A student robotics club needs an autonomous underwater vehicle for pool competitions. It must pass gates, follow floor marks and touch buoys by camera, with no pilot. It must drive ahead and astern, rise, dive, turn, and hold itself level in pitch and roll. It may turn to go sideways. Students carry it, set it down on tiles and repair it with plain tools. It is charged, switched and taken off its tether beside the water without being opened. A diver must be able to stop all propulsion with one pull, whatever the software does.

The club supplies a Jetson Nano on a 100 × 80 mm carrier (5 V, 10 W), a stereo camera board 84 × 20 mm that looks ahead, and a 34 mm round camera that looks down. The tether has two 4.5 mm leads, Ethernet and RS-232.

One vehicle is built a year. The maker is a university workshop with machining, welding, sheet metal, woodworking and electronics benches, and outside suppliers for printing, casting, moulding and finishing.

| Target | Value |
|---|---|
| Working depth, fresh water | 10 m, IP68 |
| Length × width × height | at most 950 × 820 × 340 mm |
| Mass in air, ready to swim | at most 20 kg |
| Electrical supply | 14.8 V nominal |
| Run on one charge | 0.65 h at a mean of 160 W |
| Static push ahead | at least 75 N |
| Payload under the vehicle | 1 kg |
| Net buoyancy, power off | 0.1 to 0.4 kg upward |
| Lift on one carrying point | 160 N |
| Careless hand on any projecting unit | 150 N |
| Propulsion stop | one pull, no software |
| Charging, switching, tether removal | vehicle stays shut |

## Design

## What ten metres and a careless hand ask

Ten metres of water is 0.1 MPa. On a 205 mm bore it presses an end cover with 0.1 × π/4 × 205² = 3,300 N. The 150 N hand is three times a thruster's push, so it sizes the brackets. The computer, cameras and control take about 15 W of the 160 W, which leaves 145 W for propulsion.

## Layout

| Choice | Taken | Rejected, and why |
|---|---|---|
| Dry space | one round hull | A box with 2.5 mm walls: a 205 mm square panel sees 0.31 × 0.1 × (205/2.5)² = 208 MPa. Two tubes: a second cover to seal, and battery current through the water |
| Thrusters | three vertical, two ahead | Two vertical: pitch rests on buoyancy alone. Six: the extra one gives a sideways push that isn't asked for |
| Cable entry | all at the front cap | Both ends: the hull can't come off without disconnecting cables |
| Frame | open folded deck | Closed fairing: hides every screw and cable |

The third vertical thruster earns its place. The forward thrusters sit 47 mm below the hull's axis. If drag acts mainly on the hull, 88 N makes 88 × 0.047 = 4.1 N m of pitch. With the centre of buoyancy an estimated 38 mm above the centre of mass, the righting moment is at most 17 × 9.81 × 0.038 = 6.3 N m, so the vehicle would pitch about 40 degrees. The plates still to be added for trim, at most four, if hung under the deck an estimated 0.13 m below the centre of buoyancy, bring 0.44 × 9.81 × 0.13 = 0.6 N m more, which still leaves about 37 degrees. The tail thruster against the side pair gives 44 × 0.51 = 22 N m of pitch, and the side pair 28 N m of roll, enough to hold it level.

## A thruster that may fill with water

A sealed motor needs a rotating seal. A potted stator and coated magnets can run wet, so the shaft turns in two water-lubricated sleeves and has no seal. All five units use the same pieces apart from the propellers' hand.

The 76 mm propeller has a 41 mm hub and leaves 3,200 mm² open. At 3,500 rpm an 80 mm pitch advances 4.7 m/s; with a fifth lost to slip the jet runs at 3.7 m/s. Thrust is 1,000 × 0.0032 × 3.7² = 44 N. The jet carries 81 W, and the motor's rated 0.35 N m gives 128 W, so the propeller must be 63 per cent efficient. There is no gearing. Two forward thrusters 364 mm apart give about 88 N ahead and 16 N m of yaw.

## The hull and its one opening

The board shelf sets the bore: its port corner lies √(98² + 16.5²) = 99.4 mm from the axis, inside a radius of 102.5 mm. The 2.5 mm wall carries 0.1 × 105/2.5 = 4.2 MPa. Even an endless tube would buckle only at 2.2 × 69,000 × (2.5/210)³ = 0.26 MPa. The ends are turned to lap into the necks of the flange and the closure, which leaves 1.2 mm there, and are TIG welded. The 8 mm rear plate sees about 20 MPa. The cap's 10 mm floor sees 1.24 × 0.1 × (102.5/10)² = 13 MPa, and up to three times that at the edge of a port.

The front cap has two O-rings of 3.5 mm cord in a 2.8 mm gap, a squeeze of 20 per cent. Twelve M5 screws bite before the O-rings touch the bore. Fourteen M10 ports take cables, sockets, sensor, valve, vent and switch. A relief valve opens at 0.6 bar.

## Deck, brackets and handles

The deck is 3 mm aluminium with 22 mm skirts folded down for stiffness. Two saddles and two bands hold the hull on sponge rubber, and a slot in the tail support takes its rear rim.

A hand pressing down on the outer edge of a side thruster acts 141 mm beyond the flat of the outrigger's foot. The 56 × 5 mm foot sees 150 × 141/233 = 91 MPa; 5052-H32 yields at 160 MPa or more. Pulled up instead, the foot sees 150 × 154/187.5 = 123 MPa across its screw holes. At 4 mm this would be 193 MPa, and the foot might stay bent. The thicker sheet asks for a wider bend, of 8 mm inside. The 3 mm deck under the foot takes at least the same moment: over the foot's 56 mm alone, 150 × 154/84 = 275 MPa, past yield. How far the load spreads has to be worked out, and a doubler added if that isn't enough, before a 150 N pull shows that it doesn't stay bent either. The other thrusters put at least 19 N m into the deck and the nose camera 22 N m, which has to be worked out likewise, with their mounts. The same hand pulls about 300 N on each of two M3 inserts in the duct's pad, which needs a pull test. The handle's 24 × 15 mm grip spans 93 mm and sees about 4 MPa at 160 N. Its base bar sees 80 × 26/(13.7 × 11²/6) = 8 MPa beside the nuts.

## Current, stop and heat

Two 14.8 V, 8 Ah packs lie side by side. One drives and one feeds the logic, so motor surges can't reset the computer. Drawn down to a fifth, the drive pack gives 118 × 0.8/145 = 0.65 h. Five motors peak at 24 A each, or 120 A, against a 150 A fuse.

The stop is a magnet in a pull-off key, which closes a reed contact inside a blind metal post. The contact's loop holds the power switch on, so pulling the key cuts the drives without software and without a moving seal. The power switch needs a second row of transistors in series, held on by the same loop, so that one shorted transistor can't keep the propellers turning. Each row must be checked for a short, and the reed contact for sticking closed, before every start; the second adds heat and needs room on the board.

The speed controllers sit on an aluminium spreader bolted to the wet cap. A fan cools the computer, and the hull wall takes its heat.

## Trim and payload

Sixteen steel plates of 0.125 kg hang under the tail. Eight come off for a 1 kg payload on the same studs. A bulky payload displaces more water than the plates and needs fresh trimming. The pieces weigh an estimated 16.6 kg and displace 17.3 litres, which leaves 0.7 kg upward before cables and the parts on the boards are counted. At most four more plates must go on, which weigh 4 × 0.125 × 7/8 = 0.44 kg in water. The cables take the place of some, so the plates' number and places have to be worked out by weighing, so that the vehicle lies level.

## How one a year is made

No tooling pays back for one vehicle.

| Pieces | Material | Process and what it asks |
|---|---|---|
| Deck, outriggers, shelves, spreader, battery stop | 5052-H32 | laser, and brake where folded; one thickness, open bends |
| Tube, flange, closure, cap, post, pod | 6061-T6 | turned, all but the tube also milled; round sections |
| Ducts, motor bases, propellers, mounts, tail support, bands, handles | PA12 | nylon powder printing; inserts for machine threads, reamed bearing seats |
| Shafts, rotor bases | 316 | turned; shaft journal ground |
| Nose camera housing | acetal | milled from two sides |
| Windows | acrylic | laser-cut, holes drilled |
| Saddles, tray discs | ABS | routed from plate |
| Boards | FR4 | etched, soldered, varnished |

Motors, sleeves, speed controllers, packs, sockets, cable glands and seals are bought.

## Assembly and repair

Thrusters and cameras are built on the bench, then bolted to the deck. The tray is built on four rods behind the cap. It slides into the hull, and a dowel lets it in only upright.

For repair the bands come off and the hull is raised 80 mm with its cables on. Its rim then passes 6 mm above the tail thruster's cone. Two cap screws in tapped holes jack the cap free, and the hull draws aft off the tray.

## Check against the brief

| Target | Verdict |
|---|---|
| 10 m, IP68 | strength met, about 20 MPa in the rear plate and at most 39 MPa beside the cap's ports, against 240 MPa in 6061-T6 and about 100 MPa beside its welds; tightness to be tested by vacuum |
| Size | met: 845 × 736 × 305 mm |
| Mass | met: estimated 16.6 kg at 17.3 litres without cables; once trimmed, about 17.1 kg at 17.4 litres, to be weighed |
| 14.8 V | met |
| 0.65 h at 160 W | not shown: a new pack gives 0.65 h if the logic takes no less than 15 W of the 160 W, with no reserve beyond the last fifth, and an aged pack falls short. The drive pack must be larger than 8 Ah |
| 75 N ahead | to be tested; 88 N worked out |
| 1 kg payload | met, in exchange for eight plates |
| Net buoyancy | missed at the estimated 16.6 kg: 0.7 kg upward; about 0.3 kg once trimmed to 17.1 kg, to be tested |
| 160 N on a handle | met: at most about 8 MPa in the handle, beside the nuts, of PA12's 45 MPa or so |
| 150 N hand | met in the outrigger: 123 MPa when a side thruster is pulled up, 91 MPa when it is pressed down; to be tested: 300 N on a pad insert; to be worked out, then tested: the deck under the foot both ways, and the mounts of the nose camera and the other thrusters |
| One-pull stop | missed until the power switch has its second row: the key cuts the drives without software, but a transistor that fails shorted in the power switch would defeat it. A reed contact that sticks closed would defeat it even with the second row, so it must be checked before every start |
| Vehicle stays shut | met for switching and tether removal, by a knob and plugs outside; open for charging, because the vent plug on the cap is opened. Either the relief valve must prove enough by itself, or the club must be asked to allow this |

Some weak spots remain to be mended. The side thrusters stand outside the deck and will meet pool walls first, so they need bumpers, which aren't drawn. Heading comes from gyros, because the battery leads would upset a compass, so it drifts, and the software must correct it by camera. Long full thrust heats the controllers well beyond the mean: the current they can bear has to be worked out, and needs a test.

Four points are open, and the model that follows doesn't show them yet:

- Power switch: the second row's heat and its place on the board have to be worked out. It holds up release, because a diver relies on it.
- Deck and drive pack: any doublers that the deck needs and a larger pack have to be sized and found room. Both hold up release.
- Bumpers: those of the side thrusters have to be drawn, within the 820 mm width. They hold up only the first swim.
- Ballast: holds up only the first swim.

design.py (build123d, millimetres) builds the pieces and their assembly, and ends with product, the parts list, where each made piece names the folder of its shop programs. Its other words: bodies: what moves as one, the first standing still; joins: how the copies of a body hold; joints: a tree, each at 0 in the pose drawn; holds_by: the pair that keeps a setting, or hand, or load; stops: copies that meet at the end of a range; cables: drawn only; order: each copy with the way it comes from, and how far; show: about six seconds of the product at work; comes_out: pulls right out; yearly: how many are made in a year; spec: the ratings, loads, sizes and flows of such a product; drives: what moves each axis; tools: tool points with their payload; balances: it walks, flies, swims or balances. Part 1 of 3:

FILE: design.py
"""A student autonomous underwater vehicle: an open deck, one pressure hull and five flooded thrusters."""
import math

from build123d import *

# x runs aft from the outer face of the front cap, y to starboard, z up from the soles of the feet.

CLEAR = {3: 3.4, 4: 4.5, 5: 5.5, 6: 6.6, 10: 10.2, 16: 16.2}  # clearance holes
PITCH = {3: 0.5, 4: 0.7, 5: 0.8, 6: 1.0, 10: 1.5, 12: 1.0, 16: 1.5}
INSERT_L = {3: 5, 4: 6, 5: 8}  # heat-set inserts, in holes of d + 1
PILOT_D = 2.3  # for 2.9 tapping screws
SIDES = (-1, 1)  # port, starboard

# Deck
DECK_Z, DECK_T, DECK_BEND_R = 61, 3, 3  # height and thickness
DECK_W, NOSE_X, TAIL_X = 470, -252, 385
NOSE_R, NOSE_ANGLE, CHEEK_R = 300, 30, 170
SKIRT_X, SKIRT_H, SKIRT_CORNER = -120, 22, 5
EDGE_BREAK = 0.3  # on the deck's cut edges, where hands and cables meet them
DOUBLER, DOUBLER_X = (64, 50, 4), -219  # spreads the camera's load under the nose
TIE_SLOT, TIE_SLOTS = (26, 8), [(-71, 124), (-32, 124), (120, 107), (161, 107), (328, 145)]
CABLE_SLOT, CABLE_SLOT_AT = (36, 18), (-78, 88)
SPARE_D, SPARE_HOLES = 4, [(-203, 100), (-98, 98), (-63, 98), (140, 107), (-31, 160), (-33, 178), (-23, 176), (98, 216)]
CAP_PARKS = [(x, 142) for x in (130, 160)]  # M12 x 1, where the tether sockets' caps wait while the leads are on
DECK_WINDOW, DECK_WINDOW_R = (134, 150), 12  # under the hull, between the saddles
WEIGHT, WEIGHT_PITCH, STUD_HOLE, STUD_L = (50, 80, 4), 56, 5, 50  # trim weights, on flush studs with room for two more
TAIL_STACK_AT, TAIL_PLATES, FORE_STACK_X = (360, 113), 8, 10  # each plate moved to the studs under the flange trims the nose down 3 degrees
FEET = [(-115, 163), (369, 171)]
FOOT_D, FOOT_H = 30, DECK_Z - DECK_T  # the feet land before the thrusters, up to 10 degrees of roll

# Hull
AXIS_H = 125  # above the deck
HULL_Z = DECK_Z + AXIS_H
HULL_D, HULL_BORE, HULL_L = 210, 205, 357
RIM_D, CAP_T, FLANGE_T, CLOSURE_T = 238, 8, 22, 8
NECK_L, REAR_NECK_L, LAP_D, LAP_L, LAP_PLAY = 20, 10, 207.6, 4, 0.2  # weld necks; the tube's turned ends lap into them
REAR_BLEND = 5
FLUTES, FLUTE_D, FLUTE_DEPTH = 18, 6, 0.5  # across the flange's rim
NOTCH_W, NOTCH_H, NOTCH_R, NOTCH_PLAY = 12, 7, 3, 0.4  # under the rear rim, for a key that sets the hull upright
TUBE_X = CAP_T + FLANGE_T + NECK_L - LAP_L
TUBE_L = HULL_L - CLOSURE_T - REAR_NECK_L + LAP_L - TUBE_X
CAP_PCD, CAP_SCREWS, CAP_SCREW_L, CAP_TAP = 222, 12, 25, 19  # the screws bite before the O-rings touch
DOWEL_D, DOWEL_L, DOWEL_IN, DOWEL_PRESS, DOWEL_PLAY = 4, 24, 10, 0.02, 0.2  # lets the cap in only upright
MOUTH_D, MOUTH_L = 208, 4  # 20 degree lead-in, wider than the seated O-rings' 206.4
SPIGOT_D, SPIGOT_L, CAP_FLOOR, CAP_RECESS_D = 204.9, 20, 10, 193
SEAL_CORD, SEAL_ROOT, SEAL_W, SEAL_AT = 3.5, 199.4, 4.3, (13, 19.5)  # grooves for 3.5 cord
PORT_R, PORT_ANGLES = 72, range(15, 360, 30)  # M10 penetrator ports, from starboard over the top
VENT_AT, CHARGE_AT = (41, 8), (-41, 8)  # two more M10 ports beside the stop post
KNOB_D, KNOB_L, KNOB_STEM, KNOB_TURN = 18, 14, 6, 90  # of the main switch
HULL_LIFT = 80  # raised so far, with its cables on, the hull draws aft off the tray
COUPLING_D, COUPLING_L, TETHER_SOCKET_H = 12, 7, 12  # M12 x 1 in the tether's sockets, for plug or cap
CONTACTS_D, CONTACTS_L, CONTACTS_FLAT = 6, 5, 2.2  # the plugs' keyed noses
GRIP_D, GRIP_L, BOOT_L = 16, 10, 6  # the plugs' fluted screws, and the boots behind them
POST_UP, POST_SEAT_D, POST_SEAT_H = 24, 21.6, 1.5  # seat of the stop post's O-ring
BLIND_TAP = 7  # M4 threads in the cap's floor

# Saddles, bands and handles
BAND_X, BAND_W, BAND_R, BAND_T = (50, 228), 26, 105.6, 8.4
LINER_W, LINER_T, LINER_SEAT_R = 20, 4, 107.75  # sponge rubber, squeezed by a third
LUG_Z, LUG_H, LUG_W, LUG_OUT, BAND_SCREW_Y = 30, 13, 34, 127, 120
BAND_STOP_D, BAND_STOP_WALL = 7, 0.8  # sleeves through the lugs take the screws' force, at 1.5 N m, and set the liners' squeeze
SADDLE_T, SADDLE_W, SADDLE_H, SADDLE_SCREW_Y, SADDLE_TAP = 20, 190, 58, 70, 15
STRIP_H, STRIP_DOWN, TENON, GLUE_GAP = 52, 16, (8, 4, 32), 0.15
HANDLE_AT, HANDLE_L, HANDLE_TOP_L, HANDLE_H, HANDLE_W = (240, 181), 152, 110, 58, 24
HANDLE_BASE, HANDLE_BAR, HANDLE_LEG, HANDLE_PITCH, HANDLE_NUT_Z = 11, 15, 17, 86, 3

# Thruster mounts
MOUNT_H = 39  # the adapters' axes above the deck
MOUNT_D, MOUNT_L, MOUNT_POCKET, MOUNT_WEB, MOUNT_HOLES = 68, 26, 1.5, 5, (40, 24)
PEDESTAL_D, PEDESTAL_AT = 86, (37, 182)
BRACKET_T, BRACKET_R = 5, 8
OUTRIGGER_AT, OUTRIGGER_W, OUTRIGGER_H, OUTRIGGER_CORNER, OUTRIGGER_FOOT, OUTRIGGER_HOLES = (-55, 240), 56, 58, 4, 26, 28
OUTRIGGER_EYE = 6  # between the adapter's screws
SUPPORT_X, SUPPORT_L, SUPPORT_W, SUPPORT_BASE, SUPPORT_WALL, CRADLE_H = 379, 55, 176, 12, 11, 56
SUPPORT_HOLES = [(x, s * 66) for x in (-45, -7) for s in SIDES]

# Thruster: z along the shaft towards the tail cone, x towards the pad
DUCT_D, DUCT_TAIL_D, DUCT_BORE, DUCT_L = 100, 94.5, 78, 46
PAD_R, PAD_Z, PAD_W, PAD_HOLES = 52, 5, 30, 19  # T200 pad: four M3 on a 19 square
POD_D, TAIL_CONE_Z, TAIL_TIP_Z, NOSE_TIP_Z = 41, 13.5, 46, -67
SHOE_R, SHOE_W, SHOE_Z, SHOE_L, DUCT_WALL = 45, 8, -16, 10, 2.5  # arm ends in the duct
HUB_Z, HUB_WEB, HUB_RIM_Z, HUB_BORE, HUB_BOSS_D, HUB_BOSS_H = -35, 4, -17.5, 36, 15.6, 2
STEM_D, STEM_END_Z, STATOR_BORE, STATOR_SEAT_Z = 10.7, 2, 11, -19  # bearing tube
SLEEVE_D, SLEEVE_PRESS, SLEEVE_L, SLEEVE_FLANGE_D, SLEEVE_FLANGE_T = 7, 0.05, 4, 11, 1
SHAFT_D, SHAFT_PLAY, SHAFT_END_D, SHAFT_PRESS, SHAFT_Z, FLOAT = 5, 0.04, 4, 0.024, -46, 0.2
COLLAR_D, COLLAR_L, COLLAR_GROOVE_D, COLLAR_GROOVE_W = 10, 6, 4.2, 3.15
RING_D, RING_BORE, RING_PLAY, RING_Z, RING_L = 35, 32.4, 0.06, -16, 23
ROTOR_SPIGOT_L, ROTOR_FLANGE_T, PROP_SCREW_R, NOSE_SCREW_R = 3, 2, 11, 14.5
NOSE_WELL_D, NOSE_NOTCH_Z = 6.4, -46  # the nose screws' wells open outward from here, where their wall is still 2 thick
LEAD_ANGLE, LEAD_Z, LEAD_R, LEAD_W, LEAD_SLOT = 45, -27, 17, 9, 7  # where the cable meets the stator
FLOOD_D, FLOOD_R, FLOOD_ANGLES, CONE_VENT = 4, 8.5, range(45, 360, 90), 3  # the air leaves rotor and cones, and water runs through
PROP_D, PROP_PITCH, PROP_BLADES, PROP_CAP = 76, 80, 3, 3
BLADE_ROWS = [(16, 22, 3.6), (24, 27, 3.0), (32, 29, 2.4), (39, 22, 2.0)]  # radius, chord, thickness
THRUST_Z = STEM_END_Z + SLEEVE_FLANGE_T + FLOAT
ROTOR_TOP_Z = RING_Z + RING_L + ROTOR_FLANGE_T
NOSE_SLEEVE_Z = HUB_Z - HUB_BOSS_H
COLLAR_Z = NOSE_SLEEVE_Z - SLEEVE_FLANGE_T - FLOAT - COLLAR_L / 2

# Nose camera: z towards its window, x to port, y up
CAMERA_X, CAMERA_Z = -298, DECK_Z + 49
BOX_L, BOX_W, BOX_H, BOX_R, BOX_FLOOR = 116, 62, 30, 6, 4
POCKET_L, POCKET_W, POCKET_R, WELL_L, LEDGE_Z = 88, 34, 6, 66, 17
GLAND_L, GLAND_W, GLAND_R, GLAND_CORD, GLAND_GROOVE, GLAND_DEPTH = 96, 42, 10, 2.5, 3.2, 1.9
WINDOW_T, WINDOW_HOLES, WINDOW_TAP = 8, [(x, s * 26.5) for x in (-50, 0, 50) for s in SIDES], 9
STEREO_PITCH, STEREO_TAP, BOX_PORT_AT = 76, 8, (-20, 5)
CAMERA_SOCKET, CAMERA_NOSE, CAMERA_GRIP = (5, 9, 4), (3, 5.6, 2.4), (2, 6.8, 3.2)  # side-entry PicoBlade on the back of each camera
CORE_D, CORE_PITCH = 0.9, 1.25  # of the USB cables, whose jackets end in their penetrators
STEREO_SOCKET_AT, STEREO_LOOP_X = (3, -5), 28  # the socket faces away from the penetrator, and the cores reach it in a loop
BOX_HOLES, BOX_TAP = [(51, 14), (51, -10), (-34, -24)], 13
ARM_X, ARM_SCREW_Y, ARM_WALL, ARM_FOOT_H, ARM_NECK_W = -236, 13, 14, 13, 15
GUSSET_HOLE_D, GUSSET_HOLE_AT = 5, (-28, -22)
COVER_X, COVER_L, COVER_W, COVER_T, COVER_SCREW_Y = -171, 54, 46, 3, 15

# Floor camera pod
DOME_X, DOME_D, DOME_WALL_H, DOME_H = -80, 58, 39, 46
DOME_SEAT_D, DOME_SEAT_L, DOME_BORE, DOME_DEPTH = 34, 14, 32, 38
DOME_GROOVE_D, DOME_GROOVE_W, DOME_GROOVE_H, DOME_PCD, DOME_TAP = 39.4, 2.8, 1.5, 49, 9
DOME_FLAT, DOME_FLAT_L, DOME_PORT_Z, PORTHOLE_T, PORTHOLE_D = 27, 20, 24, 6, 30
DOME_SOCKET_Y, DOME_LOOP_Y = 7, -13

# Stop post and its key
POST_D, POST_L, POST_AF, POST_FLAT_L, POST_NOSE_D, POST_NOSE_L = 30, 32, 27, 12, 20, 16
POST_SHANK_L, POST_THREAD_L, POST_BORE, POST_DEEP, REED_L = 22, 14, 8, 43, 30
POST_GROOVE_D, POST_GROOVE_W, POST_GROOVE_Z = 17, 2.5, 38.5
POST_LIP, POST_NECK_D, POST_TIP_D = 0.8, 18, 14  # only a short land guides the key, so a slanted pull can't jam it
POST_LAND = (POST_GROOVE_Z - POST_LIP, POST_GROOVE_Z + POST_GROOVE_W + POST_LIP)
KEY_D, KEY_L, KEY_PLAY, KEY_LOOP, MAGNET_D, MAGNET_T = 40, 24, 0.5, 13, 12, 4
KEY_PULL = 40  # the reed contact has opened by then

# Tray, heights from the hull's axis
ROD_R, ROD_ANGLES, ROD_L, ROD_IN = 86, (30, 150, 210, 330), 338, 6
SPACER_D, SPACER_WALL = 8, 1.5
DISC_D, DISC_T, DISC_X = 201, 6, (120, 329)  # 2 a side in the tube's raw bore
DISC_WINDOWS = [(96, 36, 12, 64), (156, 36, 12, 11), (124, 43, 4, -45), (116, 30, 4, -15)]  # width, height, corner, level; the last two pass the batteries and their leads
SHELF_T, SHELF_X, TAB_W, TAB_SLOT = 2.5, DISC_X[0] + DISC_T, 24, (26.5, 2.7)
LEAD_WAY, GUARD_T = (22, 28), 1.5  # notches for the battery leads, lined with rubber
SHELF_L = DISC_X[1] - SHELF_X
FLOOR, SHELF, TOP_SHELF = (-70, 124, 30), (-14, 172, 74), (38, 124, 36)  # top face, width, tabs from the middle
SPREADER_Z, SPREADER_W, SPREADER_NECK, SPREADER_RISE, SPREADER_L, SPREADER_TABLE = -55, 136, 64, 39, 90, 42
SPREADER_HOLES = [(s * 18, -31) for s in SIDES]
SPREADER_T, SPREADER_R = 4, 5
ESC_X, ESC, ESC_PITCH, CLAMP_W, CLAMP_BAR = 80, (35, 18, 7), 28, 14, 5
RISER_X, RISER_R = 112, 13  # the speed controllers lie low, and their leads rise here in an S that gives the plugs their stroke
ESC_Y = [(k - 2) * ESC_PITCH for k in range(5)]
CLAMP_Y = [s * 1.5 * ESC_PITCH for s in SIDES]
BATTERY, BATTERY_X, STRAP_X, STRAP_W, STRAP_T, CUSHION_L, CUSHION_T = (165, 60, 40), 170, (205, 285), 20, 1.5, 150, 5
BATTERY_Z, BATTERY_LEAD_X = FLOOR[0] + CUSHION_T, BATTERY_X + BATTERY[0] - 5
BUFFER, BUFFER_SQUEEZE = (100, 16, 5), 1.5  # foam on the stop presses the batteries against their keeper
STOP_X, STOP_LEG, STOP_HOLES = BATTERY_X - BUFFER[2] + BUFFER_SQUEEZE, 26, (18, 70)  # holes: from the stop's face, and apart
KEEPER, KEEPER_Z, KEEPER_PITCH = (152, 16, 8), -56, 136
STANDOFF_D, STANDOFF_L, BOARD_T, BOARD_R, BOARD_HOLE = 4.2, 10, 1.6, 3, 3.2
BOARD_Z = SHELF[0] - SHELF_T + STANDOFF_L
POWER_X, POWER, POWER_INLET_Y = 146, (92, 148), -45
POWER_HOLES = [(6, -69), (6, 14), (6, 69), (86, -69), (86, 24), (86, 69)]
POWER_STOP_AT, POWER_LINK_AT, POWER_CHARGE_AT = (66, 56), (84, 56), (84, 36)
CONTROL_AT, CONTROL, CONTROL_INLET_Y = (242, 27), (66, 114), -7
CONTROL_HOLES = [(x, y) for x in (5, 61) for y in (-52, 52)]
# On the control board, sockets that take the same plug have the same pin-out
CONTROL_XH2 = [(6, -16 + 10 * k) for k in range(5)] + [(6, -42), (60, 12), (60, -43), (51, -48)]  # signal and ground: five speed controllers, two leak probes, two thermistors
CONTROL_XH4 = [(60, 25), (60, 40)]  # 5 V and a serial line: inertial unit, computer
CONTROL_SWITCH_AT, CONTROL_CONSOLE_AT, CONTROL_DEPTH_AT = (60, -22), (6, -28), (6, 38)  # three-pole XH, three-pole PH, four-pole PH
CONTROL_LINK_AT, CONTROL_CHARGE_AT = (16, 47), (41, -2)
CHARGER_X, CHARGER_Y, CHARGER = (241, 285), -79, (42, 34)  # charge boards of the drive and the logic battery
CHARGER_HOLES = [(x, s * 13) for x in (4, 38) for s in SIDES]
CHARGER_VH, CHARGER_HEAT_AT = [(6.5, 0), (35.5, 0)], (30, -12)  # from the cap and to the pack; thermistor
SHELF_WING = 12  # widens the board shelf to port, under the charge boards
XT60, XT60_GRIP, XT60_POLES, XH_H, XH_PLUG_H, PLUG_GRIP = (17, 15.5, 8.2), 11, 7.2, 7, 10, 0.04
XH_PITCH, PH_PITCH, PH_H, PH_PLUG_H = 2.5, 2, 6, 8  # JST XH and PH
XT60_PIN_D, INLET_PINS, OUTLET_PINS = 2.7, 15.4, 14.4  # pin holes of the XT60PW sockets, from the board's edge
DRIVE_SOCKET, DRIVE_GRIP, DRIVE_POLES, DRIVE_PIN_D, DRIVE_PINS = (24, 28, 14), 22, 14, 5, 18  # the 150 A inlet
VH, VH_PLUG_H = (9.7, 9.8, 11), 16  # JST VH, shrouded, for the charging leads
VH_POLES, VH_PIN_D, VH_PINS, VH_PEG_D, VH_PEG = 3.96, 1.7, 0.35, 1.45, (3.75, 3.48)  # its holes, from the middle of its body
COMPUTER_X, COMPUTER, COMPUTER_HOLES = 206, (80, 100), [(x, s * 43) for x in (18, 76) for s in SIDES]
COMPUTER_HOLE = 2.75  # Jetson Nano carrier: M2.5 on 86 x 58
USB_Y, RJ45_Y, HEADER_AT, FAN_HEADER_AT = (0, 18), -22, (47, 46), (53, -45)
SINK_X, SINK, MODULE_H = 53, (40, 58, 16), 7  # the heat sink on the computer's module
FAN, FAN_T, FAN_PITCH, FAN_BORE, FAN_HUB, FAN_TAP = 40, 10, 32, 38, 20, 8  # 40 fan: M3 on a 32 square
IMU_X, IMU, IMU_PITCH = 304, (28, 32, 13), 40


def polar(radius, angle):
    return radius * math.cos(math.radians(angle)), radius * math.sin(math.radians(angle))


def both(points):
    """Places on the starboard side with their twins to port."""
    return [(x, s * y) for x, y in points for s in SIDES]


def grid(length, width):
    return [(a * length / 2, b * width / 2) for a in SIDES for b in SIDES]


def half_section(points):
    """The (r, z) half section of a round piece."""
    with BuildSketch(Plane.XZ) as section:
        Polygon(*points, align=None)
    return section.sketch


def bend_section(radius, thickness, along, up):
    """A right-angled bend: the outer corner at the origin, legs along +x and +y."""
    outer = radius + thickness
    with BuildSketch() as section:
        with BuildLine():
            Polyline((outer, 0), (along, 0), (along, thickness), (outer, thickness)) if along > outer else Line((outer, 0), (outer, thickness))
            RadiusArc((outer, thickness), (thickness, outer), radius)
            Polyline((thickness, outer), (thickness, up), (0, up), (0, outer)) if up > outer else Line((thickness, outer), (0, outer))
            RadiusArc((0, outer), (outer, 0), -outer)
        make_face()
    return section.sketch


def spacer(d, wall, length):
    with BuildPart() as tube:
        with BuildSketch():
            Circle(d / 2)
            Circle(d / 2 - wall, mode=Mode.SUBTRACT)
        extrude(amount=length)
    return tube.part


UP = (Align.CENTER, Align.CENTER, Align.MIN)
DOWN = (Align.CENTER, Align.CENTER, Align.MAX)
AFT = (Align.MIN, Align.CENTER, Align.MIN)
ONWARD = (Align.MIN, Align.CENTER, Align.CENTER)
CUT = Mode.SUBTRACT

# ---------------------------------------------------------------- frame

STACKS = [(x, y, TAIL_PLATES) for x, y in both([TAIL_STACK_AT])] + [(FORE_STACK_X, 0, 0)]
WEIGHT_STUDS = [(x, y + s * WEIGHT_PITCH / 2) for x, y, _ in STACKS for s in SIDES]
OUTRIGGER_SCREWS = both([(OUTRIGGER_AT[0] + s * OUTRIGGER_HOLES / 2, OUTRIGGER_AT[1] - OUTRIGGER_FOOT) for s in SIDES])
PEDESTAL_SCREWS = [(PEDESTAL_AT[0] + x, s * PEDESTAL_AT[1] + y) for s in SIDES for y, x in grid(*MOUNT_HOLES)]
SUPPORT_SCREWS = [(SUPPORT_X + x, y) for x, y in SUPPORT_HOLES]
SADDLE_SCREWS = both([(x, SADDLE_SCREW_Y) for x in BAND_X])
BAND_SCREWS = both([(x, BAND_SCREW_Y) for x in BAND_X])
HANDLE_SCREWS = [(HANDLE_AT[0] + a * HANDLE_PITCH / 2, s * HANDLE_AT[1]) for s in SIDES for a in SIDES]
ARM_SCREWS = both([(ARM_X, ARM_SCREW_Y)])
COVER_SCREWS = both([(COVER_X, COVER_SCREW_Y)])
DOME_HOLES = [polar(DOME_PCD / 2, a) for a in range(45, 360, 90)]
DOME_SCREWS = [(DOME_X + x, y) for x, y in DOME_HOLES]


def deck_plan(half_width, corner=0):
    """The deck seen from above with its holes, out to half_width behind the nose."""
    cheek = Vector(NOSE_X + NOSE_R, 0) + Vector(polar(NOSE_R - CHEEK_R, 180 - NOSE_ANGLE))
    blend = cheek + Vector(polar(CHEEK_R, 180 - NOSE_ANGLE))
    shoulder = cheek.Y + math.sqrt(CHEEK_R**2 - (SKIRT_X - cheek.X) ** 2)
    with BuildSketch() as plan:
        with BuildLine():
            ThreePointArc((blend.X, -blend.Y), (NOSE_X, 0), blend)
            RadiusArc(blend, (SKIRT_X, shoulder), CHEEK_R)
            Polyline((SKIRT_X, shoulder), (SKIRT_X, half_width), (TAIL_X, half_width), (TAIL_X, -half_width), (SKIRT_X, -half_width), (SKIRT_X, -shoulder))
            RadiusArc((SKIRT_X, -shoulder), (blend.X, -blend.Y), CHEEK_R)
        make_face()
        if corner:
            fillet(plan.vertices().filter_by(lambda v: abs(v.Y) > half_width - 1), corner)
        with Locations(*both(TIE_SLOTS)):
            RectangleRounded(*TIE_SLOT, 2, rotation=90, mode=CUT)
        with Locations(*both([CABLE_SLOT_AT])):
            SlotOverall(*CABLE_SLOT, rotation=90, mode=CUT)
        with Locations((sum(BAND_X) / 2, 0)):
            RectangleRounded(*DECK_WINDOW, DECK_WINDOW_R, mode=CUT)
        holes = {
            PORTHOLE_D: [(DOME_X, 0)],
            SPARE_D: both(SPARE_HOLES),
            STUD_HOLE: WEIGHT_STUDS,
            COUPLING_D: CAP_PARKS,
            CLEAR[3]: DOME_SCREWS,
            CLEAR[4]: both(FEET) + PEDESTAL_SCREWS + COVER_SCREWS,
            CLEAR[5]: OUTRIGGER_SCREWS + SUPPORT_SCREWS + BAND_SCREWS + ARM_SCREWS,
            CLEAR[6]: SADDLE_SCREWS + HANDLE_SCREWS,
        }
        for d, places in holes.items():
            with Locations(*places):
                Circle(d / 2, mode=CUT)
    return plan.sketch


def make_deck():
    outer = DECK_BEND_R + DECK_T
    with BuildPart() as deck:
        extrude(deck_plan(DECK_W / 2 - outer), amount=DECK_T)
        edge = Plane((SKIRT_X, -DECK_W / 2, DECK_T), x_dir=(0, 1, 0), z_dir=(-1, 0, 0))
        skirt = extrude(edge * bend_section(DECK_BEND_R, DECK_T, outer, SKIRT_H), amount=TAIL_X - SKIRT_X, dir=(1, 0, 0))
        mirror(skirt, about=Plane.XZ)
        fillet(deck.edges().filter_by(Axis.Y).group_by(Axis.Z)[0], SKIRT_CORNER)
    return deck.part


def make_nose_doubler():
    with BuildPart() as doubler:
        with BuildSketch():
            with Locations((DOUBLER_X, 0)):
                RectangleRounded(*DOUBLER[:2], 6)
            with Locations(*ARM_SCREWS):
                Circle(CLEAR[5] / 2, mode=CUT)
        extrude(amount=DOUBLER[2])
    return doubler.part


def make_trim_weight():
    with BuildPart() as weight:
        with BuildSketch():
            RectangleRounded(*WEIGHT[:2], 6)
            with GridLocations(0, WEIGHT_PITCH, 1, 2):
                Circle(CLEAR[5] / 2, mode=CUT)
        extrude(amount=WEIGHT[2])
    return weight.part


def make_outrigger():
    """An angle with a round-ended foot; the origin is under the outer face of its upright."""
    outer = BRACKET_R + BRACKET_T
    with BuildPart() as outrigger:
        extrude(Plane.YZ * bend_section(BRACKET_R, BRACKET_T, OUTRIGGER_FOOT, OUTRIGGER_H), amount=OUTRIGGER_W / 2, both=True)
        fillet(outrigger.edges().filter_by(Axis.Y).group_by(Axis.Z)[-1], OUTRIGGER_CORNER)
        with BuildSketch():
            with Locations((0, OUTRIGGER_FOOT)):
                Circle(OUTRIGGER_W / 2)
            Rectangle(OUTRIGGER_W, 2 * outer, mode=CUT)
        extrude(amount=BRACKET_T)
        with Locations(*[(s * OUTRIGGER_HOLES / 2, OUTRIGGER_FOOT) for s in SIDES]):
            Cylinder(CLEAR[5] / 2, BRACKET_T, align=UP, mode=CUT)
        with BuildSketch(Plane.XZ):
            with Locations(*[(x, MOUNT_H + z) for x, z in grid(*MOUNT_HOLES)]):
                Circle(CLEAR[4] / 2)
            with Locations((0, MOUNT_H)):
                Circle(OUTRIGGER_EYE / 2)
        extrude(amount=-BRACKET_T, mode=CUT)
    return outrigger.part


def thruster_mount(section):
    """A round block with a keyed pocket for the thruster's pad in front and four inserts behind."""
    with BuildPart() as mount:
        revolve(half_section(section), axis=Axis.Z)
        with BuildSketch(Plane.XY.offset(MOUNT_L)):
            RectangleRounded(PAD_W + 0.4, PAD_W + 0.4, 5)
        extrude(amount=MOUNT_POCKET, mode=CUT)
        chamfer(mount.faces().sort_by(Axis.Z)[-1].inner_wires()[0].edges(), 0.5)
        with Locations(*grid(PAD_HOLES, PAD_HOLES)):
            Cylinder(CLEAR[3] / 2, MOUNT_L, align=UP, mode=CUT)
            Cylinder(6.4 / 2, MOUNT_L - MOUNT_WEB, align=UP, mode=CUT)
        with Locations(*grid(*MOUNT_HOLES)):
            Cylinder(5 / 2, INSERT_L[4] + 3, align=UP, mode=CUT)
    return mount.part


def make_thruster_adapter():
    r, top = MOUNT_D / 2, MOUNT_L + MOUNT_POCKET
    return thruster_mount([(0, 0), (r - 1, 0), (r, 1), (r, top - 3), (r - 3, top), (0, top)])


def make_thruster_pedestal():
    r, top = PEDESTAL_D / 2, MOUNT_L + MOUNT_POCKET
    return thruster_mount([(0, 0), (r - 1, 0), (r, 1), (r, 16), (MOUNT_D / 2, top), (0, top)])


def make_tail_support():
    """Carries the tail thruster; its keyed slot takes the hull's rear rim, so the hull can neither slide nor roll."""
    rim_x = HULL_L - CLOSURE_T - SUPPORT_X
    with BuildPart() as support:
        with BuildSketch():
            RectangleRounded(SUPPORT_L, SUPPORT_W, 4, align=(Align.MAX, Align.CENTER))
        extrude(amount=SUPPORT_BASE)
        with BuildSketch(Plane.YZ):
            Trapezoid(SUPPORT_W - 8, MOUNT_H + MOUNT_D / 2, 52, align=(Align.CENTER, Align.MIN))
        extrude(amount=-SUPPORT_WALL)
        fillet(support.edges().filter_by(Axis.X).group_by(Axis.Z)[-1], 25)
        with BuildSketch(Plane.YZ.offset(-SUPPORT_L)):
            Rectangle(SUPPORT_W - 8, CRADLE_H, align=(Align.CENTER, Align.MIN))
        extrude(amount=SUPPORT_L + rim_x)
        # room for the tube, the blend and the rim
        for x, length, d in ((-SUPPORT_L, SUPPORT_L + rim_x, HULL_D + 2), (rim_x - 6, 6, HULL_D + 12), (rim_x - 0.3, CLOSURE_T + 0.6, RIM_D + 2)):
            with BuildSketch(Plane.YZ.offset(x)):
                with Locations((0, AXIS_H)):
                    Circle(d / 2)
            extrude(amount=length, mode=CUT)
        with BuildSketch(Plane.YZ.offset(rim_x - 1)) as key:
            Rectangle(NOTCH_W - NOTCH_PLAY, AXIS_H - RIM_D / 2 + NOTCH_H - 2, align=(Align.CENTER, Align.MIN))
            chamfer(key.vertices().group_by(Axis.Y)[-1], 1.5)
        extrude(amount=CLOSURE_T + 2)
        with BuildSketch(Plane.YZ):
            with Locations(*[(y, MOUNT_H + z) for y, z in grid(*MOUNT_HOLES)]):
                Circle(CLEAR[4] / 2)
        extrude(amount=-SUPPORT_WALL, mode=CUT)
        with Locations(*SUPPORT_HOLES):
            Cylinder(6 / 2, INSERT_L[5] + 2, align=UP, mode=CUT)
    return support.part


def saddle_plan():
    with BuildSketch() as plan:
        Rectangle(SADDLE_W, SADDLE_H, align=(Align.CENTER, Align.MIN))
        fillet(plan.vertices(), 3)
        with Locations((0, AXIS_H)):
            Circle(LINER_SEAT_R, mode=CUT)
    return plan.sketch


def make_saddle():
    with BuildPart() as saddle:
        extrude(saddle_plan(), amount=SADDLE_T)
        with BuildSketch(Plane.XZ):
            with Locations(*[(s * SADDLE_SCREW_Y, SADDLE_T / 2) for s in SIDES]):
                Circle(6 / 2)  # M6
        extrude(amount=-SADDLE_TAP, mode=CUT)
    return saddle.part


def make_band():
    """An arch over the hull; the origin is on the hull's axis, and the mortises for the name strips face +x."""
    outer, foot = BAND_R + BAND_T, LUG_Z - AXIS_H
    with BuildPart() as band:
        with BuildSketch(Plane.YZ):
            Circle(outer)
            Rectangle(2 * outer, -foot, align=(Align.CENTER, Align.MAX))
            Circle(BAND_R, mode=CUT)
            Rectangle(2 * BAND_R, 2 * outer, align=(Align.CENTER, Align.MAX), mode=CUT)
            with Locations((0, foot)):
                Rectangle(2 * outer, outer, align=(Align.CENTER, Align.MAX), mode=CUT)
        extrude(amount=BAND_W / 2, both=True)
        for s in SIDES:
            with BuildSketch(Plane.XY.offset(foot)):
                with Locations((0, s * (BAND_R + LUG_OUT) / 2)):
                    RectangleRounded(LUG_W, LUG_OUT - BAND_R, 4)
            extrude(amount=LUG_H)
            with BuildSketch(Plane.XZ.offset(-s * (BAND_R + BAND_T / 2))):
                Polygon((-LUG_W / 2 + 2, foot + LUG_H), (LUG_W / 2 - 2, foot + LUG_H), (BAND_W / 2, foot + 3 * LUG_H), (-BAND_W / 2, foot + 3 * LUG_H), align=None)
            extrude(amount=BAND_T / 2, both=True)
            with Locations((0, s * BAND_SCREW_Y, foot)):
                Cylinder(BAND_STOP_D / 2 + 0.2, LUG_H, align=UP, mode=CUT)
            with Locations((BAND_W / 2, s * (BAND_R + BAND_T / 2), -STRIP_DOWN)):
                Box(2 * TENON[0] + 1, TENON[1] + 2 * GLUE_GAP, TENON[2] + 2 * GLUE_GAP, mode=CUT)
        with BuildSketch(Plane.YZ):
            Circle(LINER_SEAT_R)
            with Locations((0, 6)):
                Rectangle(2 * outer, outer, align=(Align.CENTER, Align.MAX), mode=CUT)
        extrude(amount=LINER_W / 2 + 0.2, both=True, mode=CUT)
    return band.part


def make_band_sleeve():
    return spacer(BAND_STOP_D, BAND_STOP_WALL, LUG_Z + LUG_H)


def make_name_strip():
    length = BAND_X[1] - BAND_X[0] - BAND_W
    with BuildPart() as strip:
        Box(length + 2 * TENON[0], TENON[1], TENON[2])
        chamfer(strip.faces().filter_by(Axis.X).edges(), 0.5)
        Box(length, BAND_T, STRIP_H)
        chamfer(strip.edges().filter_by(Axis.X).filter_by(lambda e: abs(e.center().Z) > STRIP_H / 2 - 1), 1.5)
    return strip.part


def make_handle():
    half, top = HANDLE_L / 2, HANDLE_TOP_L / 2
    with BuildPart() as handle:
        with BuildSketch(Plane.XZ) as side:
            Polygon((-half, 0), (half, 0), (half, HANDLE_BASE + 6), (top, HANDLE_H), (-top, HANDLE_H), (-half, HANDLE_BASE + 6), align=None)
            fillet(side.vertices().filter_by(lambda v: v.Y > 1), 12)
        extrude(amount=HANDLE_W / 2, both=True)
        fillet(handle.faces().filter_by(Axis.Y).edges().filter_by(lambda e: e.center().Z > 1), 3)
        with BuildSketch(Plane.XZ) as window:
            with Locations((0, HANDLE_BASE)):
                Trapezoid(HANDLE_L - 2 * HANDLE_LEG + 6, HANDLE_H - HANDLE_BAR - HANDLE_BASE, 64, align=(Align.CENTER, Align.MIN))
            fillet(window.vertices(), 5)
        extrude(amount=HANDLE_W, both=True, mode=CUT)
        with Locations(*[(s * HANDLE_PITCH / 2, 0) for s in SIDES]):
            Cylinder(CLEAR[6] / 2, HANDLE_BASE, align=UP, mode=CUT)
        with BuildSketch(Plane.XY.offset(HANDLE_NUT_Z)):
            with GridLocations(HANDLE_PITCH, 0, 2, 1):
                RegularPolygon(10.3 / 2, 6, major_radius=False)  # M6 nut
        extrude(amount=HANDLE_BASE, mode=CUT)
    return handle.part


# ---------------------------------------------------------------- pressure hull

FLANGE_SECTION = [(MOUTH_D / 2, 0), (RIM_D / 2 - 0.5, 0), (RIM_D / 2, 0.5), (RIM_D / 2, FLANGE_T - 0.5), (RIM_D / 2 - 0.5, FLANGE_T), (HULL_D / 2, FLANGE_T),
                  (HULL_D / 2, FLANGE_T + NECK_L), (LAP_D / 2, FLANGE_T + NECK_L), (LAP_D / 2, FLANGE_T + NECK_L - LAP_L - 0.2), (HULL_BORE / 2, FLANGE_T + NECK_L - LAP_L - 0.2), (HULL_BORE / 2, MOUTH_L)]
CAP_HOLES = [polar(CAP_PCD / 2, 15 + k * 360 / CAP_SCREWS) for k in range(CAP_SCREWS)]
JACK_HOLES = [(s * CAP_PCD / 2, 0) for s in SIDES]  # two of the cap's screws push it off here, until both O-rings are free
DOWEL_AT = (0, -CAP_PCD / 2)
FLUTE_PLACES = [polar((RIM_D + FLUTE_D) / 2 - FLUTE_DEPTH, 90 + k * 360 / FLUTES) for k in range(FLUTES)]
PORTS = [polar(PORT_R, a) for a in PORT_ANGLES] + [VENT_AT, CHARGE_AT]
RODS = [polar(ROD_R, a) for a in ROD_ANGLES]


def make_hull_flange():
    with BuildPart() as flange:
        revolve(half_section(FLANGE_SECTION), axis=Axis.Z)
        with Locations(*CAP_HOLES):
            Cylinder(5 / 2, CAP_TAP, align=UP, mode=CUT)  # M5
            Cylinder((5 - PITCH[5]) / 2, FLANGE_T, align=UP, mode=CUT)
        with Locations(DOWEL_AT):
            Cylinder((DOWEL_D - DOWEL_PRESS) / 2, FLANGE_T, align=UP, mode=CUT)
        with Locations(*FLUTE_PLACES):
            Cylinder(FLUTE_D / 2, FLANGE_T, align=UP, mode=CUT)
    return flange.part


def make_hull_tube():
    lap = (LAP_D - LAP_PLAY) / 2
    end = [(HULL_BORE / 2, 0), (lap - 0.5, 0), (lap, 0.5), (lap, LAP_L), (HULL_D / 2, LAP_L)]
    with BuildPart() as tube:
        revolve(half_section(end + [(r, TUBE_L - z) for r, z in reversed(end)]), axis=Axis.Z)
    return tube.part


def make_rear_closure():
    """A plate with a weld neck, which blends into the rim."""
    r, socket = RIM_D / 2, LAP_L + 0.2 - REAR_NECK_L
    with BuildPart() as closure:
        with BuildSketch(Plane.XZ) as section:
            Polygon((0, 0), (HULL_BORE / 2, 0), (HULL_BORE / 2, socket), (LAP_D / 2, socket), (LAP_D / 2, -REAR_NECK_L), (HULL_D / 2, -REAR_NECK_L), (HULL_D / 2, 0), (r, 0), (r, CLOSURE_T), (0, CLOSURE_T), align=None)
            fillet(section.vertices().sort_by_distance((HULL_D / 2, 0, 0))[0], REAR_BLEND)
            chamfer(section.vertices().group_by(Axis.X)[-1], 1)
        revolve(axis=Axis.Z)
        with BuildSketch():
            with Locations((0, -r)):
                RectangleRounded(NOTCH_W, 2 * NOTCH_H, NOTCH_R)
        extrude(amount=CLOSURE_T, mode=CUT)
    return closure.part


def make_front_cap():
    top, r = CAP_T + SPIGOT_L, SPIGOT_D / 2
    with BuildPart() as cap:
        revolve(half_section([(0, 0), (RIM_D / 2 - 1, 0), (RIM_D / 2, 1), (RIM_D / 2, CAP_T - 0.5), (RIM_D / 2 - 0.5, CAP_T), (r, CAP_T), (r, top - 2), (r - 0.7, top),
                              (CAP_RECESS_D / 2, top), (CAP_RECESS_D / 2, CAP_FLOOR), (0, CAP_FLOOR)]), axis=Axis.Z)
        for z in SEAL_AT:
            with BuildSketch(Plane.XY.offset(z)):
                Circle(r + 1)
                Circle(SEAL_ROOT / 2, mode=CUT)
            extrude(amount=SEAL_W, mode=CUT)
        with Locations(*CAP_HOLES):
            Cylinder(CLEAR[5] / 2, CAP_T, align=UP, mode=CUT)
        with Locations(*JACK_HOLES):
            Cylinder(5 / 2, CAP_T, align=UP, mode=CUT)  # M5
        with Locations(DOWEL_AT):
            Cylinder((DOWEL_D + DOWEL_PLAY) / 2, CAP_T, align=UP, mode=CUT)
        with Locations(*PORTS):
            Cylinder(CLEAR[10] / 2, CAP_FLOOR, align=UP, mode=CUT)
        with Locations((0, POST_UP)):
            Cylinder(CLEAR[16] / 2, CAP_FLOOR, align=UP, mode=CUT)
            Cylinder(POST_SEAT_D / 2, POST_SEAT_H, align=UP, mode=CUT)
        with Locations(*[(x, y, CAP_FLOOR) for x, y in RODS + SPREADER_HOLES]):
            Cylinder(4 / 2, BLIND_TAP, align=DOWN, mode=CUT)  # M4
    return cap.part


def make_stop_post():
    """Holds the reed contact in the dry; the key's magnet works through its closed end."""
    top, nose = POST_L + POST_NOSE_L, POST_NOSE_D / 2
    with BuildPart() as post:
        revolve(half_section([(POST_BORE / 2, -POST_SHANK_L), (7, -POST_SHANK_L), (8, 1 - POST_SHANK_L), (8, 0), (POST_D / 2, 0), (POST_D / 2, POST_L - 1), (POST_D / 2 - 1, POST_L),
                              (POST_NECK_D / 2, POST_L), (POST_NECK_D / 2, POST_LAND[0]), (nose, POST_LAND[0]),
                              (nose, POST_GROOVE_Z), (POST_GROOVE_D / 2, POST_GROOVE_Z), (POST_GROOVE_D / 2, POST_GROOVE_Z + POST_GROOVE_W), (nose, POST_GROOVE_Z + POST_GROOVE_W),
                              (nose, POST_LAND[1]), (POST_TIP_D / 2, top), (0, top), (0, POST_DEEP), (POST_BORE / 2, POST_DEEP)]), axis=Axis.Z)  # M16 x 1.5
        with Locations(*[(s * (POST_AF / 2 + 2), 0, POST_L) for s in SIDES]):
            Box(4, POST_D, POST_FLAT_L, align=DOWN, mode=CUT)  # spanner flats
    return post.part


def make_stop_key():
    bore, depth = (POST_NOSE_D + KEY_PLAY) / 2, POST_NOSE_L + 0.4
    with BuildPart() as key:
        Cylinder(KEY_D / 2, KEY_L, align=UP)
        chamfer(key.edges().filter_by(GeomType.CIRCLE), 2)
        with BuildSketch(Plane.XZ):
            with Locations((0, KEY_L)):
                RectangleRounded(KEY_D - 2, 2 * KEY_LOOP, 10)
                RectangleRounded(KEY_D - 10, 2 * KEY_LOOP - 8, 6, mode=CUT)
        extrude(amount=2.5, both=True)
        revolve(half_section([(0, 0), (bore + 1, 0), (bore, 2.5), (bore, depth), (MAGNET_D / 2 + 0.1, depth), (MAGNET_D / 2 + 0.1, depth + MAGNET_T), (0, depth + MAGNET_T)]), axis=Axis.Z, mode=CUT)
        with Locations((0, bore - 1.5, 0)):
            Cylinder(1, KEY_L, align=UP, mode=CUT)  # lets the water out
    return key.part


# ---------------------------------------------------------------- thruster

FLOOD_HOLES = [polar(FLOOD_R, a) for a in FLOOD_ANGLES]


def cone_section(base_z, tip_z, wall=0):
    """Half an ogive on the pod's diameter, or the room inside it."""
    r, way = POD_D / 2 - wall, math.copysign(1, tip_z - base_z)
    with BuildSketch(Plane.XZ) as section:
        with BuildLine():
            Polyline((0, tip_z - way * 1.5 * wall), (0, base_z), (r, base_z), (r, base_z + way * 4))
            TangentArc((r, base_z + way * 4), (4, tip_z - way * (1.5 * wall + 1.2)), tangent=(0, way))
            TangentArc((0, tip_z - way * 1.5 * wall), (4, tip_z - way * (1.5 * wall + 1.2)), tangent=(1, 0))
        make_face()
    return section.sketch


def make_duct():
    """The nozzle with its pad, and the tail cone on four vanes."""
    half, bore, r = DUCT_L / 2, DUCT_BORE / 2, DUCT_D / 2
    with BuildPart() as duct:
        with BuildSketch(Plane.XZ) as section:
            Polygon((bore, -15), (r - 4, -half), (r, -half), (r, -9), (DUCT_TAIL_D / 2, -3), (DUCT_TAIL_D / 2, half), (bore + 4, half), (bore, 14), align=None)
            fillet(section.vertices().filter_by(lambda v: abs(v.Y) < half - 1), 10)
            fillet(section.vertices().filter_by(lambda v: abs(v.Y) > half - 0.01), 1.8)
        revolve(axis=Axis.Z)
        with BuildSketch(Plane.YZ.offset(PAD_R)):
            with Locations((0, PAD_Z)):
                RectangleRounded(PAD_W, PAD_W, 5)
        extrude(amount=-9)
        revolve(cone_section(TAIL_CONE_Z, TAIL_TIP_Z), axis=Axis.Z)
        for angle in range(45, 360, 90):
            with BuildSketch(Plane.YZ.rotated((0, 0, angle)).offset(POD_D / 2 - 2.5)):
                with Locations((0, 18)):
                    Ellipse(1.7, 4)
            extrude(amount=26)
        revolve(cone_section(TAIL_CONE_Z, TAIL_TIP_Z, 2), axis=Axis.Z, mode=CUT)
        Cylinder(CONE_VENT / 2, TAIL_TIP_Z, align=UP, mode=CUT)
        for angle in range(0, 360, 90):
            side = Plane.YZ.rotated((0, 0, angle))
            with BuildSketch(side.offset(SHOE_R)):
                with Locations((0, SHOE_Z + SHOE_L / 2)):
                    Rectangle(SHOE_W + 0.4, 20, align=(Align.CENTER, Align.MAX))
            extrude(amount=-10, mode=CUT)
            with Locations(side.offset(r) * Pos(0, SHOE_Z)):
                CounterBoreHole(3.2 / 2, 6.2 / 2, r - SHOE_R - DUCT_WALL, depth=6)
        with BuildSketch(Plane.YZ.offset(PAD_R)):
            with Locations(*[(y, PAD_Z + z) for y, z in grid(PAD_HOLES, PAD_HOLES)]):
                Circle(4 / 2)
        extrude(amount=-INSERT_L[3] - 2, mode=CUT)
    return duct.part


def make_motor_base():
    """Hub, bearing tube and four streamlined arms."""
    floor, r = HUB_Z + HUB_WEB, POD_D / 2
    with BuildPart() as base:
        with BuildSketch(Plane.XY.offset(HUB_Z)):
            Circle(r)
        extrude(amount=HUB_RIM_Z - HUB_Z)
        for angle in range(0, 360, 90):
            side = Plane.YZ.rotated((0, 0, angle))
            for reach, z, chord in ((r - 2, HUB_Z + 8.5, 16), (SHOE_R - 6.5, SHOE_Z - 0.6, 8)):
                with BuildSketch(side.offset(reach)):
                    with Locations((0, z)):
                        Ellipse(2.2, chord / 2)
            loft()
            with BuildSketch(Plane.XZ.rotated((0, 0, angle))):
                Polygon((SHOE_R - 9, SHOE_Z - 2), (SHOE_R - 7, SHOE_Z - SHOE_L / 2), (SHOE_R, SHOE_Z - SHOE_L / 2), (SHOE_R, SHOE_Z + SHOE_L / 2 - 0.6), (SHOE_R - 0.6, SHOE_Z + SHOE_L / 2),
                        (SHOE_R - 7, SHOE_Z + SHOE_L / 2), (SHOE_R - 9, SHOE_Z + 2), align=None)
            extrude(amount=SHOE_W / 2, both=True)
            with Locations(side.offset(SHOE_R) * Pos(0, SHOE_Z)):
                Cylinder(PILOT_D / 2, 7.7, align=DOWN, mode=CUT)
        with Locations((0, 0, floor)):
            Cylinder(HUB_BORE / 2, HUB_RIM_Z - floor, align=UP, mode=CUT)
        revolve(half_section([(0, NOSE_SLEEVE_Z), (HUB_BOSS_D / 2 - 0.5, NOSE_SLEEVE_Z), (HUB_BOSS_D / 2, NOSE_SLEEVE_Z + 0.5), (HUB_BOSS_D / 2, floor), (7, floor), (7, STATOR_SEAT_Z), (STEM_D / 2, STATOR_SEAT_Z),
                              (STEM_D / 2, STEM_END_Z - 0.5), (STEM_D / 2 - 0.5, STEM_END_Z), (0, STEM_END_Z)]), axis=Axis.Z)
        seat = SLEEVE_D / 2  # one bore seats both sleeves
        revolve(half_section([(0, NOSE_SLEEVE_Z), (seat + 0.3, NOSE_SLEEVE_Z), (seat, NOSE_SLEEVE_Z + 0.3), (seat, STEM_END_Z - 0.3), (seat + 0.3, STEM_END_Z), (0, STEM_END_Z)]), axis=Axis.Z, mode=CUT)
        with BuildSketch(Plane.XY.offset(floor)):
            with PolarLocations(NOSE_SCREW_R, 2, start_angle=LEAD_ANGLE + 90):
                Circle(3.8)
            with Locations(Rot(Z=LEAD_ANGLE)):  # two ribs key the stator's lead block
                with Locations(*[(14.5, s * (LEAD_W / 2 + 1.2)) for s in SIDES]):
                    Rectangle(8, 2)
        extrude(amount=8)
        with Locations((0, 0, HUB_Z)):
            with PolarLocations(NOSE_SCREW_R, 2, start_angle=LEAD_ANGLE + 90):
                Cylinder(PILOT_D / 2, 10.5, align=UP, mode=CUT)
        with BuildSketch(Plane.YZ.rotated((0, 0, LEAD_ANGLE)).offset(LEAD_R)):  # open to the rim: the cable goes in with the stator
            with Locations((0, HUB_RIM_Z)):
                SlotCenterToCenter(2 * (HUB_RIM_Z - LEAD_Z), LEAD_SLOT, rotation=90)
        extrude(amount=5, mode=CUT)
    return base.part


def make_nose_cone():
    with BuildPart() as cone:
        revolve(cone_section(HUB_Z, NOSE_TIP_Z), axis=Axis.Z)
        room = HUB_BOSS_D / 2 + 0.15
        revolve(half_section([(0, HUB_Z), (room + 0.5, HUB_Z), (room, HUB_Z - 0.5), (room, SHAFT_Z - 3), (0, SHAFT_Z - 9)]), axis=Axis.Z, mode=CUT)
        Cylinder(CONE_VENT / 2, -NOSE_TIP_Z, align=DOWN, mode=CUT)
        with Locations(Pos(Z=HUB_Z) * Rot(Z=LEAD_ANGLE)):
            Box(POD_D + 1, CONE_VENT, CONE_VENT, align=DOWN, mode=CUT)
        with Locations((0, 0, HUB_Z)):
            with PolarLocations(NOSE_SCREW_R, 2, start_angle=LEAD_ANGLE + 90):
                Cylinder(3.2 / 2, HUB_WEB, align=DOWN, mode=CUT)
                with Locations((0, 0, -HUB_WEB)):
                    Cylinder(NOSE_WELL_D / 2, 30, align=DOWN, mode=CUT)
        with BuildSketch(Plane.XY.offset(NOSE_NOTCH_Z)):
            with PolarLocations(NOSE_SCREW_R, 2, start_angle=LEAD_ANGLE + 90):
                Rectangle(POD_D / 2, NOSE_WELL_D, align=(Align.MIN, Align.CENTER))
        extrude(amount=NOSE_TIP_Z - NOSE_NOTCH_Z, mode=CUT)
    return cone.part


def blade_section(chord, thickness):
    """A lens with blunt edges, which pushes alike both ways."""
    with BuildSketch() as section:
        with BuildLine():
            for s in SIDES:
                ThreePointArc((s * (0.5 - chord / 2), s * 0.5), (0, s * thickness / 2), (s * (chord / 2 - 0.5), s * 0.5))
                ThreePointArc((s * (chord / 2 - 0.5), 0.5), (s * chord / 2, 0), (s * (chord / 2 - 0.5), -0.5))
        make_face()
    return section.sketch

def make_right_propeller():
    with BuildPart() as propeller:
        for k in range(PROP_BLADES):
            for radius, chord, thickness in BLADE_ROWS:
                with BuildSketch(Plane.YZ.rotated((0, 0, k * 360 / PROP_BLADES)).offset(radius)):
                    with Locations(Rot(Z=math.degrees(math.atan2(PROP_PITCH, 2 * math.pi * radius)))):
                        add(blade_section(chord, thickness))
            loft()
        Cylinder(PROP_D / 2, DUCT_L, mode=Mode.INTERSECT)
        with Locations((0, 0, RING_Z - 0.5)):
            Cylinder(POD_D / 2, ROTOR_TOP_Z + PROP_CAP - RING_Z + 0.5, align=UP)
        cup = RING_D / 2 + 0.15
        revolve(half_section([(0, RING_Z - 0.5), (cup + 0.5, RING_Z - 0.5), (cup, RING_Z), (cup, ROTOR_TOP_Z), (0, ROTOR_TOP_Z)]), axis=Axis.Z, mode=CUT)
        with Locations((0, 0, ROTOR_TOP_Z)):
            with PolarLocations(PROP_SCREW_R, 2):
                Cylinder(CLEAR[3] / 2, PROP_CAP, align=UP, mode=CUT)
            Cylinder(5 / 2, PROP_CAP, align=UP, mode=CUT)
            with Locations(*FLOOD_HOLES):
                Cylinder((FLOOD_D + 0.5) / 2, PROP_CAP, align=UP, mode=CUT)
    return propeller.part


def make_left_propeller():
    right = make_right_propeller()
    with BuildPart() as propeller:
        mirror(right, about=Plane.XZ)
    return propeller.part


def make_shaft():
    """Its thin end is knurled where it is pressed into the rotor base."""
    journal, end, groove = (SHAFT_D - SHAFT_PLAY) / 2, (SHAFT_END_D + SHAFT_PRESS) / 2, COLLAR_GROOVE_W / 2
    with BuildPart() as shaft:
        revolve(half_section([(0, SHAFT_Z), (journal - 0.4, SHAFT_Z), (journal, SHAFT_Z + 0.4), (journal, COLLAR_Z - groove), (COLLAR_GROOVE_D / 2, COLLAR_Z - groove), (COLLAR_GROOVE_D / 2, COLLAR_Z + groove),
                              (journal, COLLAR_Z + groove), (journal, THRUST_Z), (end, THRUST_Z), (end, ROTOR_TOP_Z - 0.4), (end - 0.4, ROTOR_TOP_Z), (0, ROTOR_TOP_Z)]), axis=Axis.Z)
    return shaft.part


def make_rotor_base():
    spigot, shoulder = (RING_BORE - RING_PLAY) / 2, ROTOR_TOP_Z - ROTOR_FLANGE_T
    under = shoulder - ROTOR_SPIGOT_L
    with BuildPart() as base:
        revolve(half_section([(SHAFT_END_D / 2, THRUST_Z + 0.3), (SHAFT_END_D / 2 + 0.3, THRUST_Z), (SLEEVE_FLANGE_D / 2, THRUST_Z), (SLEEVE_FLANGE_D / 2, under), (spigot - 0.4, under), (spigot, under + 0.4), (spigot, shoulder),
                              (RING_D / 2, shoulder), (RING_D / 2, ROTOR_TOP_Z - 0.4), (RING_D / 2 - 0.4, ROTOR_TOP_Z), (SHAFT_END_D / 2, ROTOR_TOP_Z)]), axis=Axis.Z)
        with PolarLocations(PROP_SCREW_R, 2):
            Cylinder(3 / 2, ROTOR_TOP_Z, align=UP, mode=CUT)  # M3
        with Locations(*FLOOD_HOLES):
            Cylinder(FLOOD_D / 2, ROTOR_TOP_Z, align=UP, mode=CUT)
    return base.part


def make_stator():
    """Nine wound arms, potted with the block that the cable enters."""
    with BuildPart() as stator:
        with BuildSketch(Plane.XY.offset(-13)):
            Circle(14)
            Circle(12.9, mode=CUT)
            with PolarLocations(13.5, 9, start_angle=20):
                Rectangle(3, 1.6, mode=CUT)
            with PolarLocations(10, 9):
                Rectangle(6.4, 2.6)
        extrude(amount=12)
        with BuildSketch(Plane.XY.offset(RING_Z)):
            Circle(8.2)
            with PolarLocations(10.2, 9):
                Rectangle(4.8, 5)
        extrude(amount=17.5)
        with Locations((0, 0, STATOR_SEAT_Z)):
            Cylinder(13, RING_Z - STATOR_SEAT_Z, align=UP)
            Cylinder(STATOR_BORE / 2, 30, align=UP, mode=CUT)
        with Locations(Rot(Z=LEAD_ANGLE) * Pos(8, 0, LEAD_Z - 3.7)):
            Box(LEAD_R - 8, LEAD_W, STATOR_SEAT_Z + 1 - LEAD_Z + 3.7, align=AFT)
    return stator.part


def make_magnet_ring():
    with BuildPart() as ring:
        with BuildSketch(Plane.XY.offset(RING_Z)):
            Circle(RING_D / 2)
            Circle(RING_BORE / 2, mode=CUT)
        extrude(amount=RING_L)
        chamfer(ring.faces().sort_by(Axis.Z)[-1].inner_wires()[0].edges(), 0.3)
        with BuildSketch(Plane.XY.offset(-14)):
            with PolarLocations(15.45, 12):
                Rectangle(1.9, 6)
        extrude(amount=14)
    return ring.part


def make_sleeve_bearing():
    with BuildPart() as sleeve:
        Cylinder(SLEEVE_FLANGE_D / 2, SLEEVE_FLANGE_T, align=UP)
        Cylinder((SLEEVE_D + SLEEVE_PRESS) / 2, SLEEVE_L, align=DOWN)
        Cylinder(SHAFT_D / 2 + 0.015, 2 * SLEEVE_L, mode=CUT)
    return sleeve.part


def make_collar():
    with BuildPart() as collar:
        Cylinder(COLLAR_D / 2, COLLAR_L)
        Cylinder(SHAFT_D / 2, COLLAR_L, mode=CUT)
        with Locations(Plane.YZ):
            Cylinder(3 / 2, COLLAR_D, align=UP, mode=CUT)  # M3
    return collar.part


# ---------------------------------------------------------------- cameras

def make_camera_housing():
    with BuildPart() as housing:
        with BuildSketch():
            RectangleRounded(BOX_L, BOX_W, BOX_R)
        extrude(amount=BOX_H)
        for length, floor in ((POCKET_L, LEDGE_Z), (WELL_L, BOX_FLOOR)):
            with BuildSketch(Plane.XY.offset(floor)):
                RectangleRounded(length, POCKET_W, POCKET_R)
            extrude(amount=BOX_H, mode=CUT)
        with BuildSketch(Plane.XY.offset(BOX_H)):
            RectangleRounded(GLAND_L + GLAND_GROOVE, GLAND_W + GLAND_GROOVE, GLAND_R + GLAND_GROOVE / 2)
            RectangleRounded(GLAND_L - GLAND_GROOVE, GLAND_W - GLAND_GROOVE, GLAND_R - GLAND_GROOVE / 2, mode=CUT)
        extrude(amount=-GLAND_DEPTH, mode=CUT)
        with Locations(*[(x, y, BOX_H) for x, y in WINDOW_HOLES]):
            Cylinder(3 / 2, WINDOW_TAP, align=DOWN, mode=CUT)  # M3
        with Locations(*[(s * STEREO_PITCH / 2, 0, LEDGE_Z) for s in SIDES]):
            Cylinder(3 / 2, STEREO_TAP, align=DOWN, mode=CUT)  # M3
        with Locations(*BOX_HOLES):
            Cylinder(4 / 2, BOX_TAP, align=UP, mode=CUT)  # M4
        with Locations(BOX_PORT_AT):
            Cylinder(CLEAR[10] / 2, BOX_FLOOR, align=UP, mode=CUT)  # M10 penetrator, with its nut in the well
    return housing.part


def make_camera_window():
    with BuildPart() as window:
        with BuildSketch():
            RectangleRounded(BOX_L, BOX_W, BOX_R)
            with Locations(*WINDOW_HOLES):
                Circle(CLEAR[3] / 2, mode=CUT)
        extrude(amount=WINDOW_T)
    return window.part


def make_camera_bracket():
    """A foot on the deck's nose, a neck, a cross bar and a cheek behind the housing; the origin is between the foot's screws."""
    back, level = CAMERA_X - ARM_X, CAMERA_Z - DECK_Z
    bar_z = level - BOX_W / 2
    with BuildPart() as bracket:
        with BuildSketch():
            RectangleRounded(22, 42, 5)
        extrude(amount=ARM_FOOT_H)
        with BuildSketch(Plane.XZ):  # the neck runs on between the screws
            Polygon((-34, bar_z - 12), (-15, 0), (6, 0), (6, ARM_FOOT_H), (-8, bar_z), (-34, bar_z), align=None)
        extrude(amount=ARM_NECK_W / 2, both=True)
        with BuildSketch(Plane.XY.offset(bar_z - 12)):
            with Locations((back + ARM_WALL + 1, 5)):
                SlotOverall(144, 14, rotation=90)
            Polygon((back + ARM_WALL + 1, -66), (-15, -12), (-8, -9), (-8, 9), (-24, 14), (back + ARM_WALL + 1, 14), align=None)
            with Locations(GUSSET_HOLE_AT):
                Circle(GUSSET_HOLE_D / 2, mode=CUT)
        extrude(amount=12)
        with BuildSketch(Plane.YZ.offset(back)) as cheek:
            Polygon((-62, bar_z - 12), (44, bar_z - 12), (44, bar_z + 14), (-18, bar_z + 14), (-18, level + 26), (-62, level + 26), align=None)
            fillet(cheek.vertices(), 5)
        extrude(amount=ARM_WALL)
        for x, y, top in ((back + ARM_WALL, -27, level + 22), (-22, 0, bar_z + 4)):  # rib
            with BuildSketch(Plane.YZ.offset(x)):
                with Locations((y, bar_z - 10)):
                    Rectangle(16, top - bar_z + 10, align=(Align.CENTER, Align.MIN))
        loft()
        with BuildSketch(Plane.YZ.offset(back)):
            with Locations(*[(-x, level + y) for x, y in BOX_HOLES]):
                Circle(CLEAR[4] / 2)
        extrude(amount=ARM_WALL, mode=CUT)
        with Locations(*[(0, s * ARM_SCREW_Y) for s in SIDES]):
            Cylinder(CLEAR[5] / 2, ARM_FOOT_H, align=UP, mode=CUT)
    return bracket.part


def make_cable_cover():
    with BuildPart() as cover:
        with BuildSketch():
            RectangleRounded(COVER_L, COVER_W, 2)
        extrude(amount=COVER_T)
        with BuildSketch(Plane.YZ):
            Trapezoid(18, 7, 55, align=(Align.CENTER, Align.MIN))
        extrude(amount=COVER_L / 2, both=True)
        with BuildSketch(Plane.YZ):
            SlotOverall(10.4, 5.2, rotation=90)
        extrude(amount=COVER_L / 2, both=True, mode=CUT)
        with Locations(*[(0, s * COVER_SCREW_Y) for s in SIDES]):
            Cylinder(CLEAR[4] / 2, COVER_T, align=UP, mode=CUT)
    return cover.part
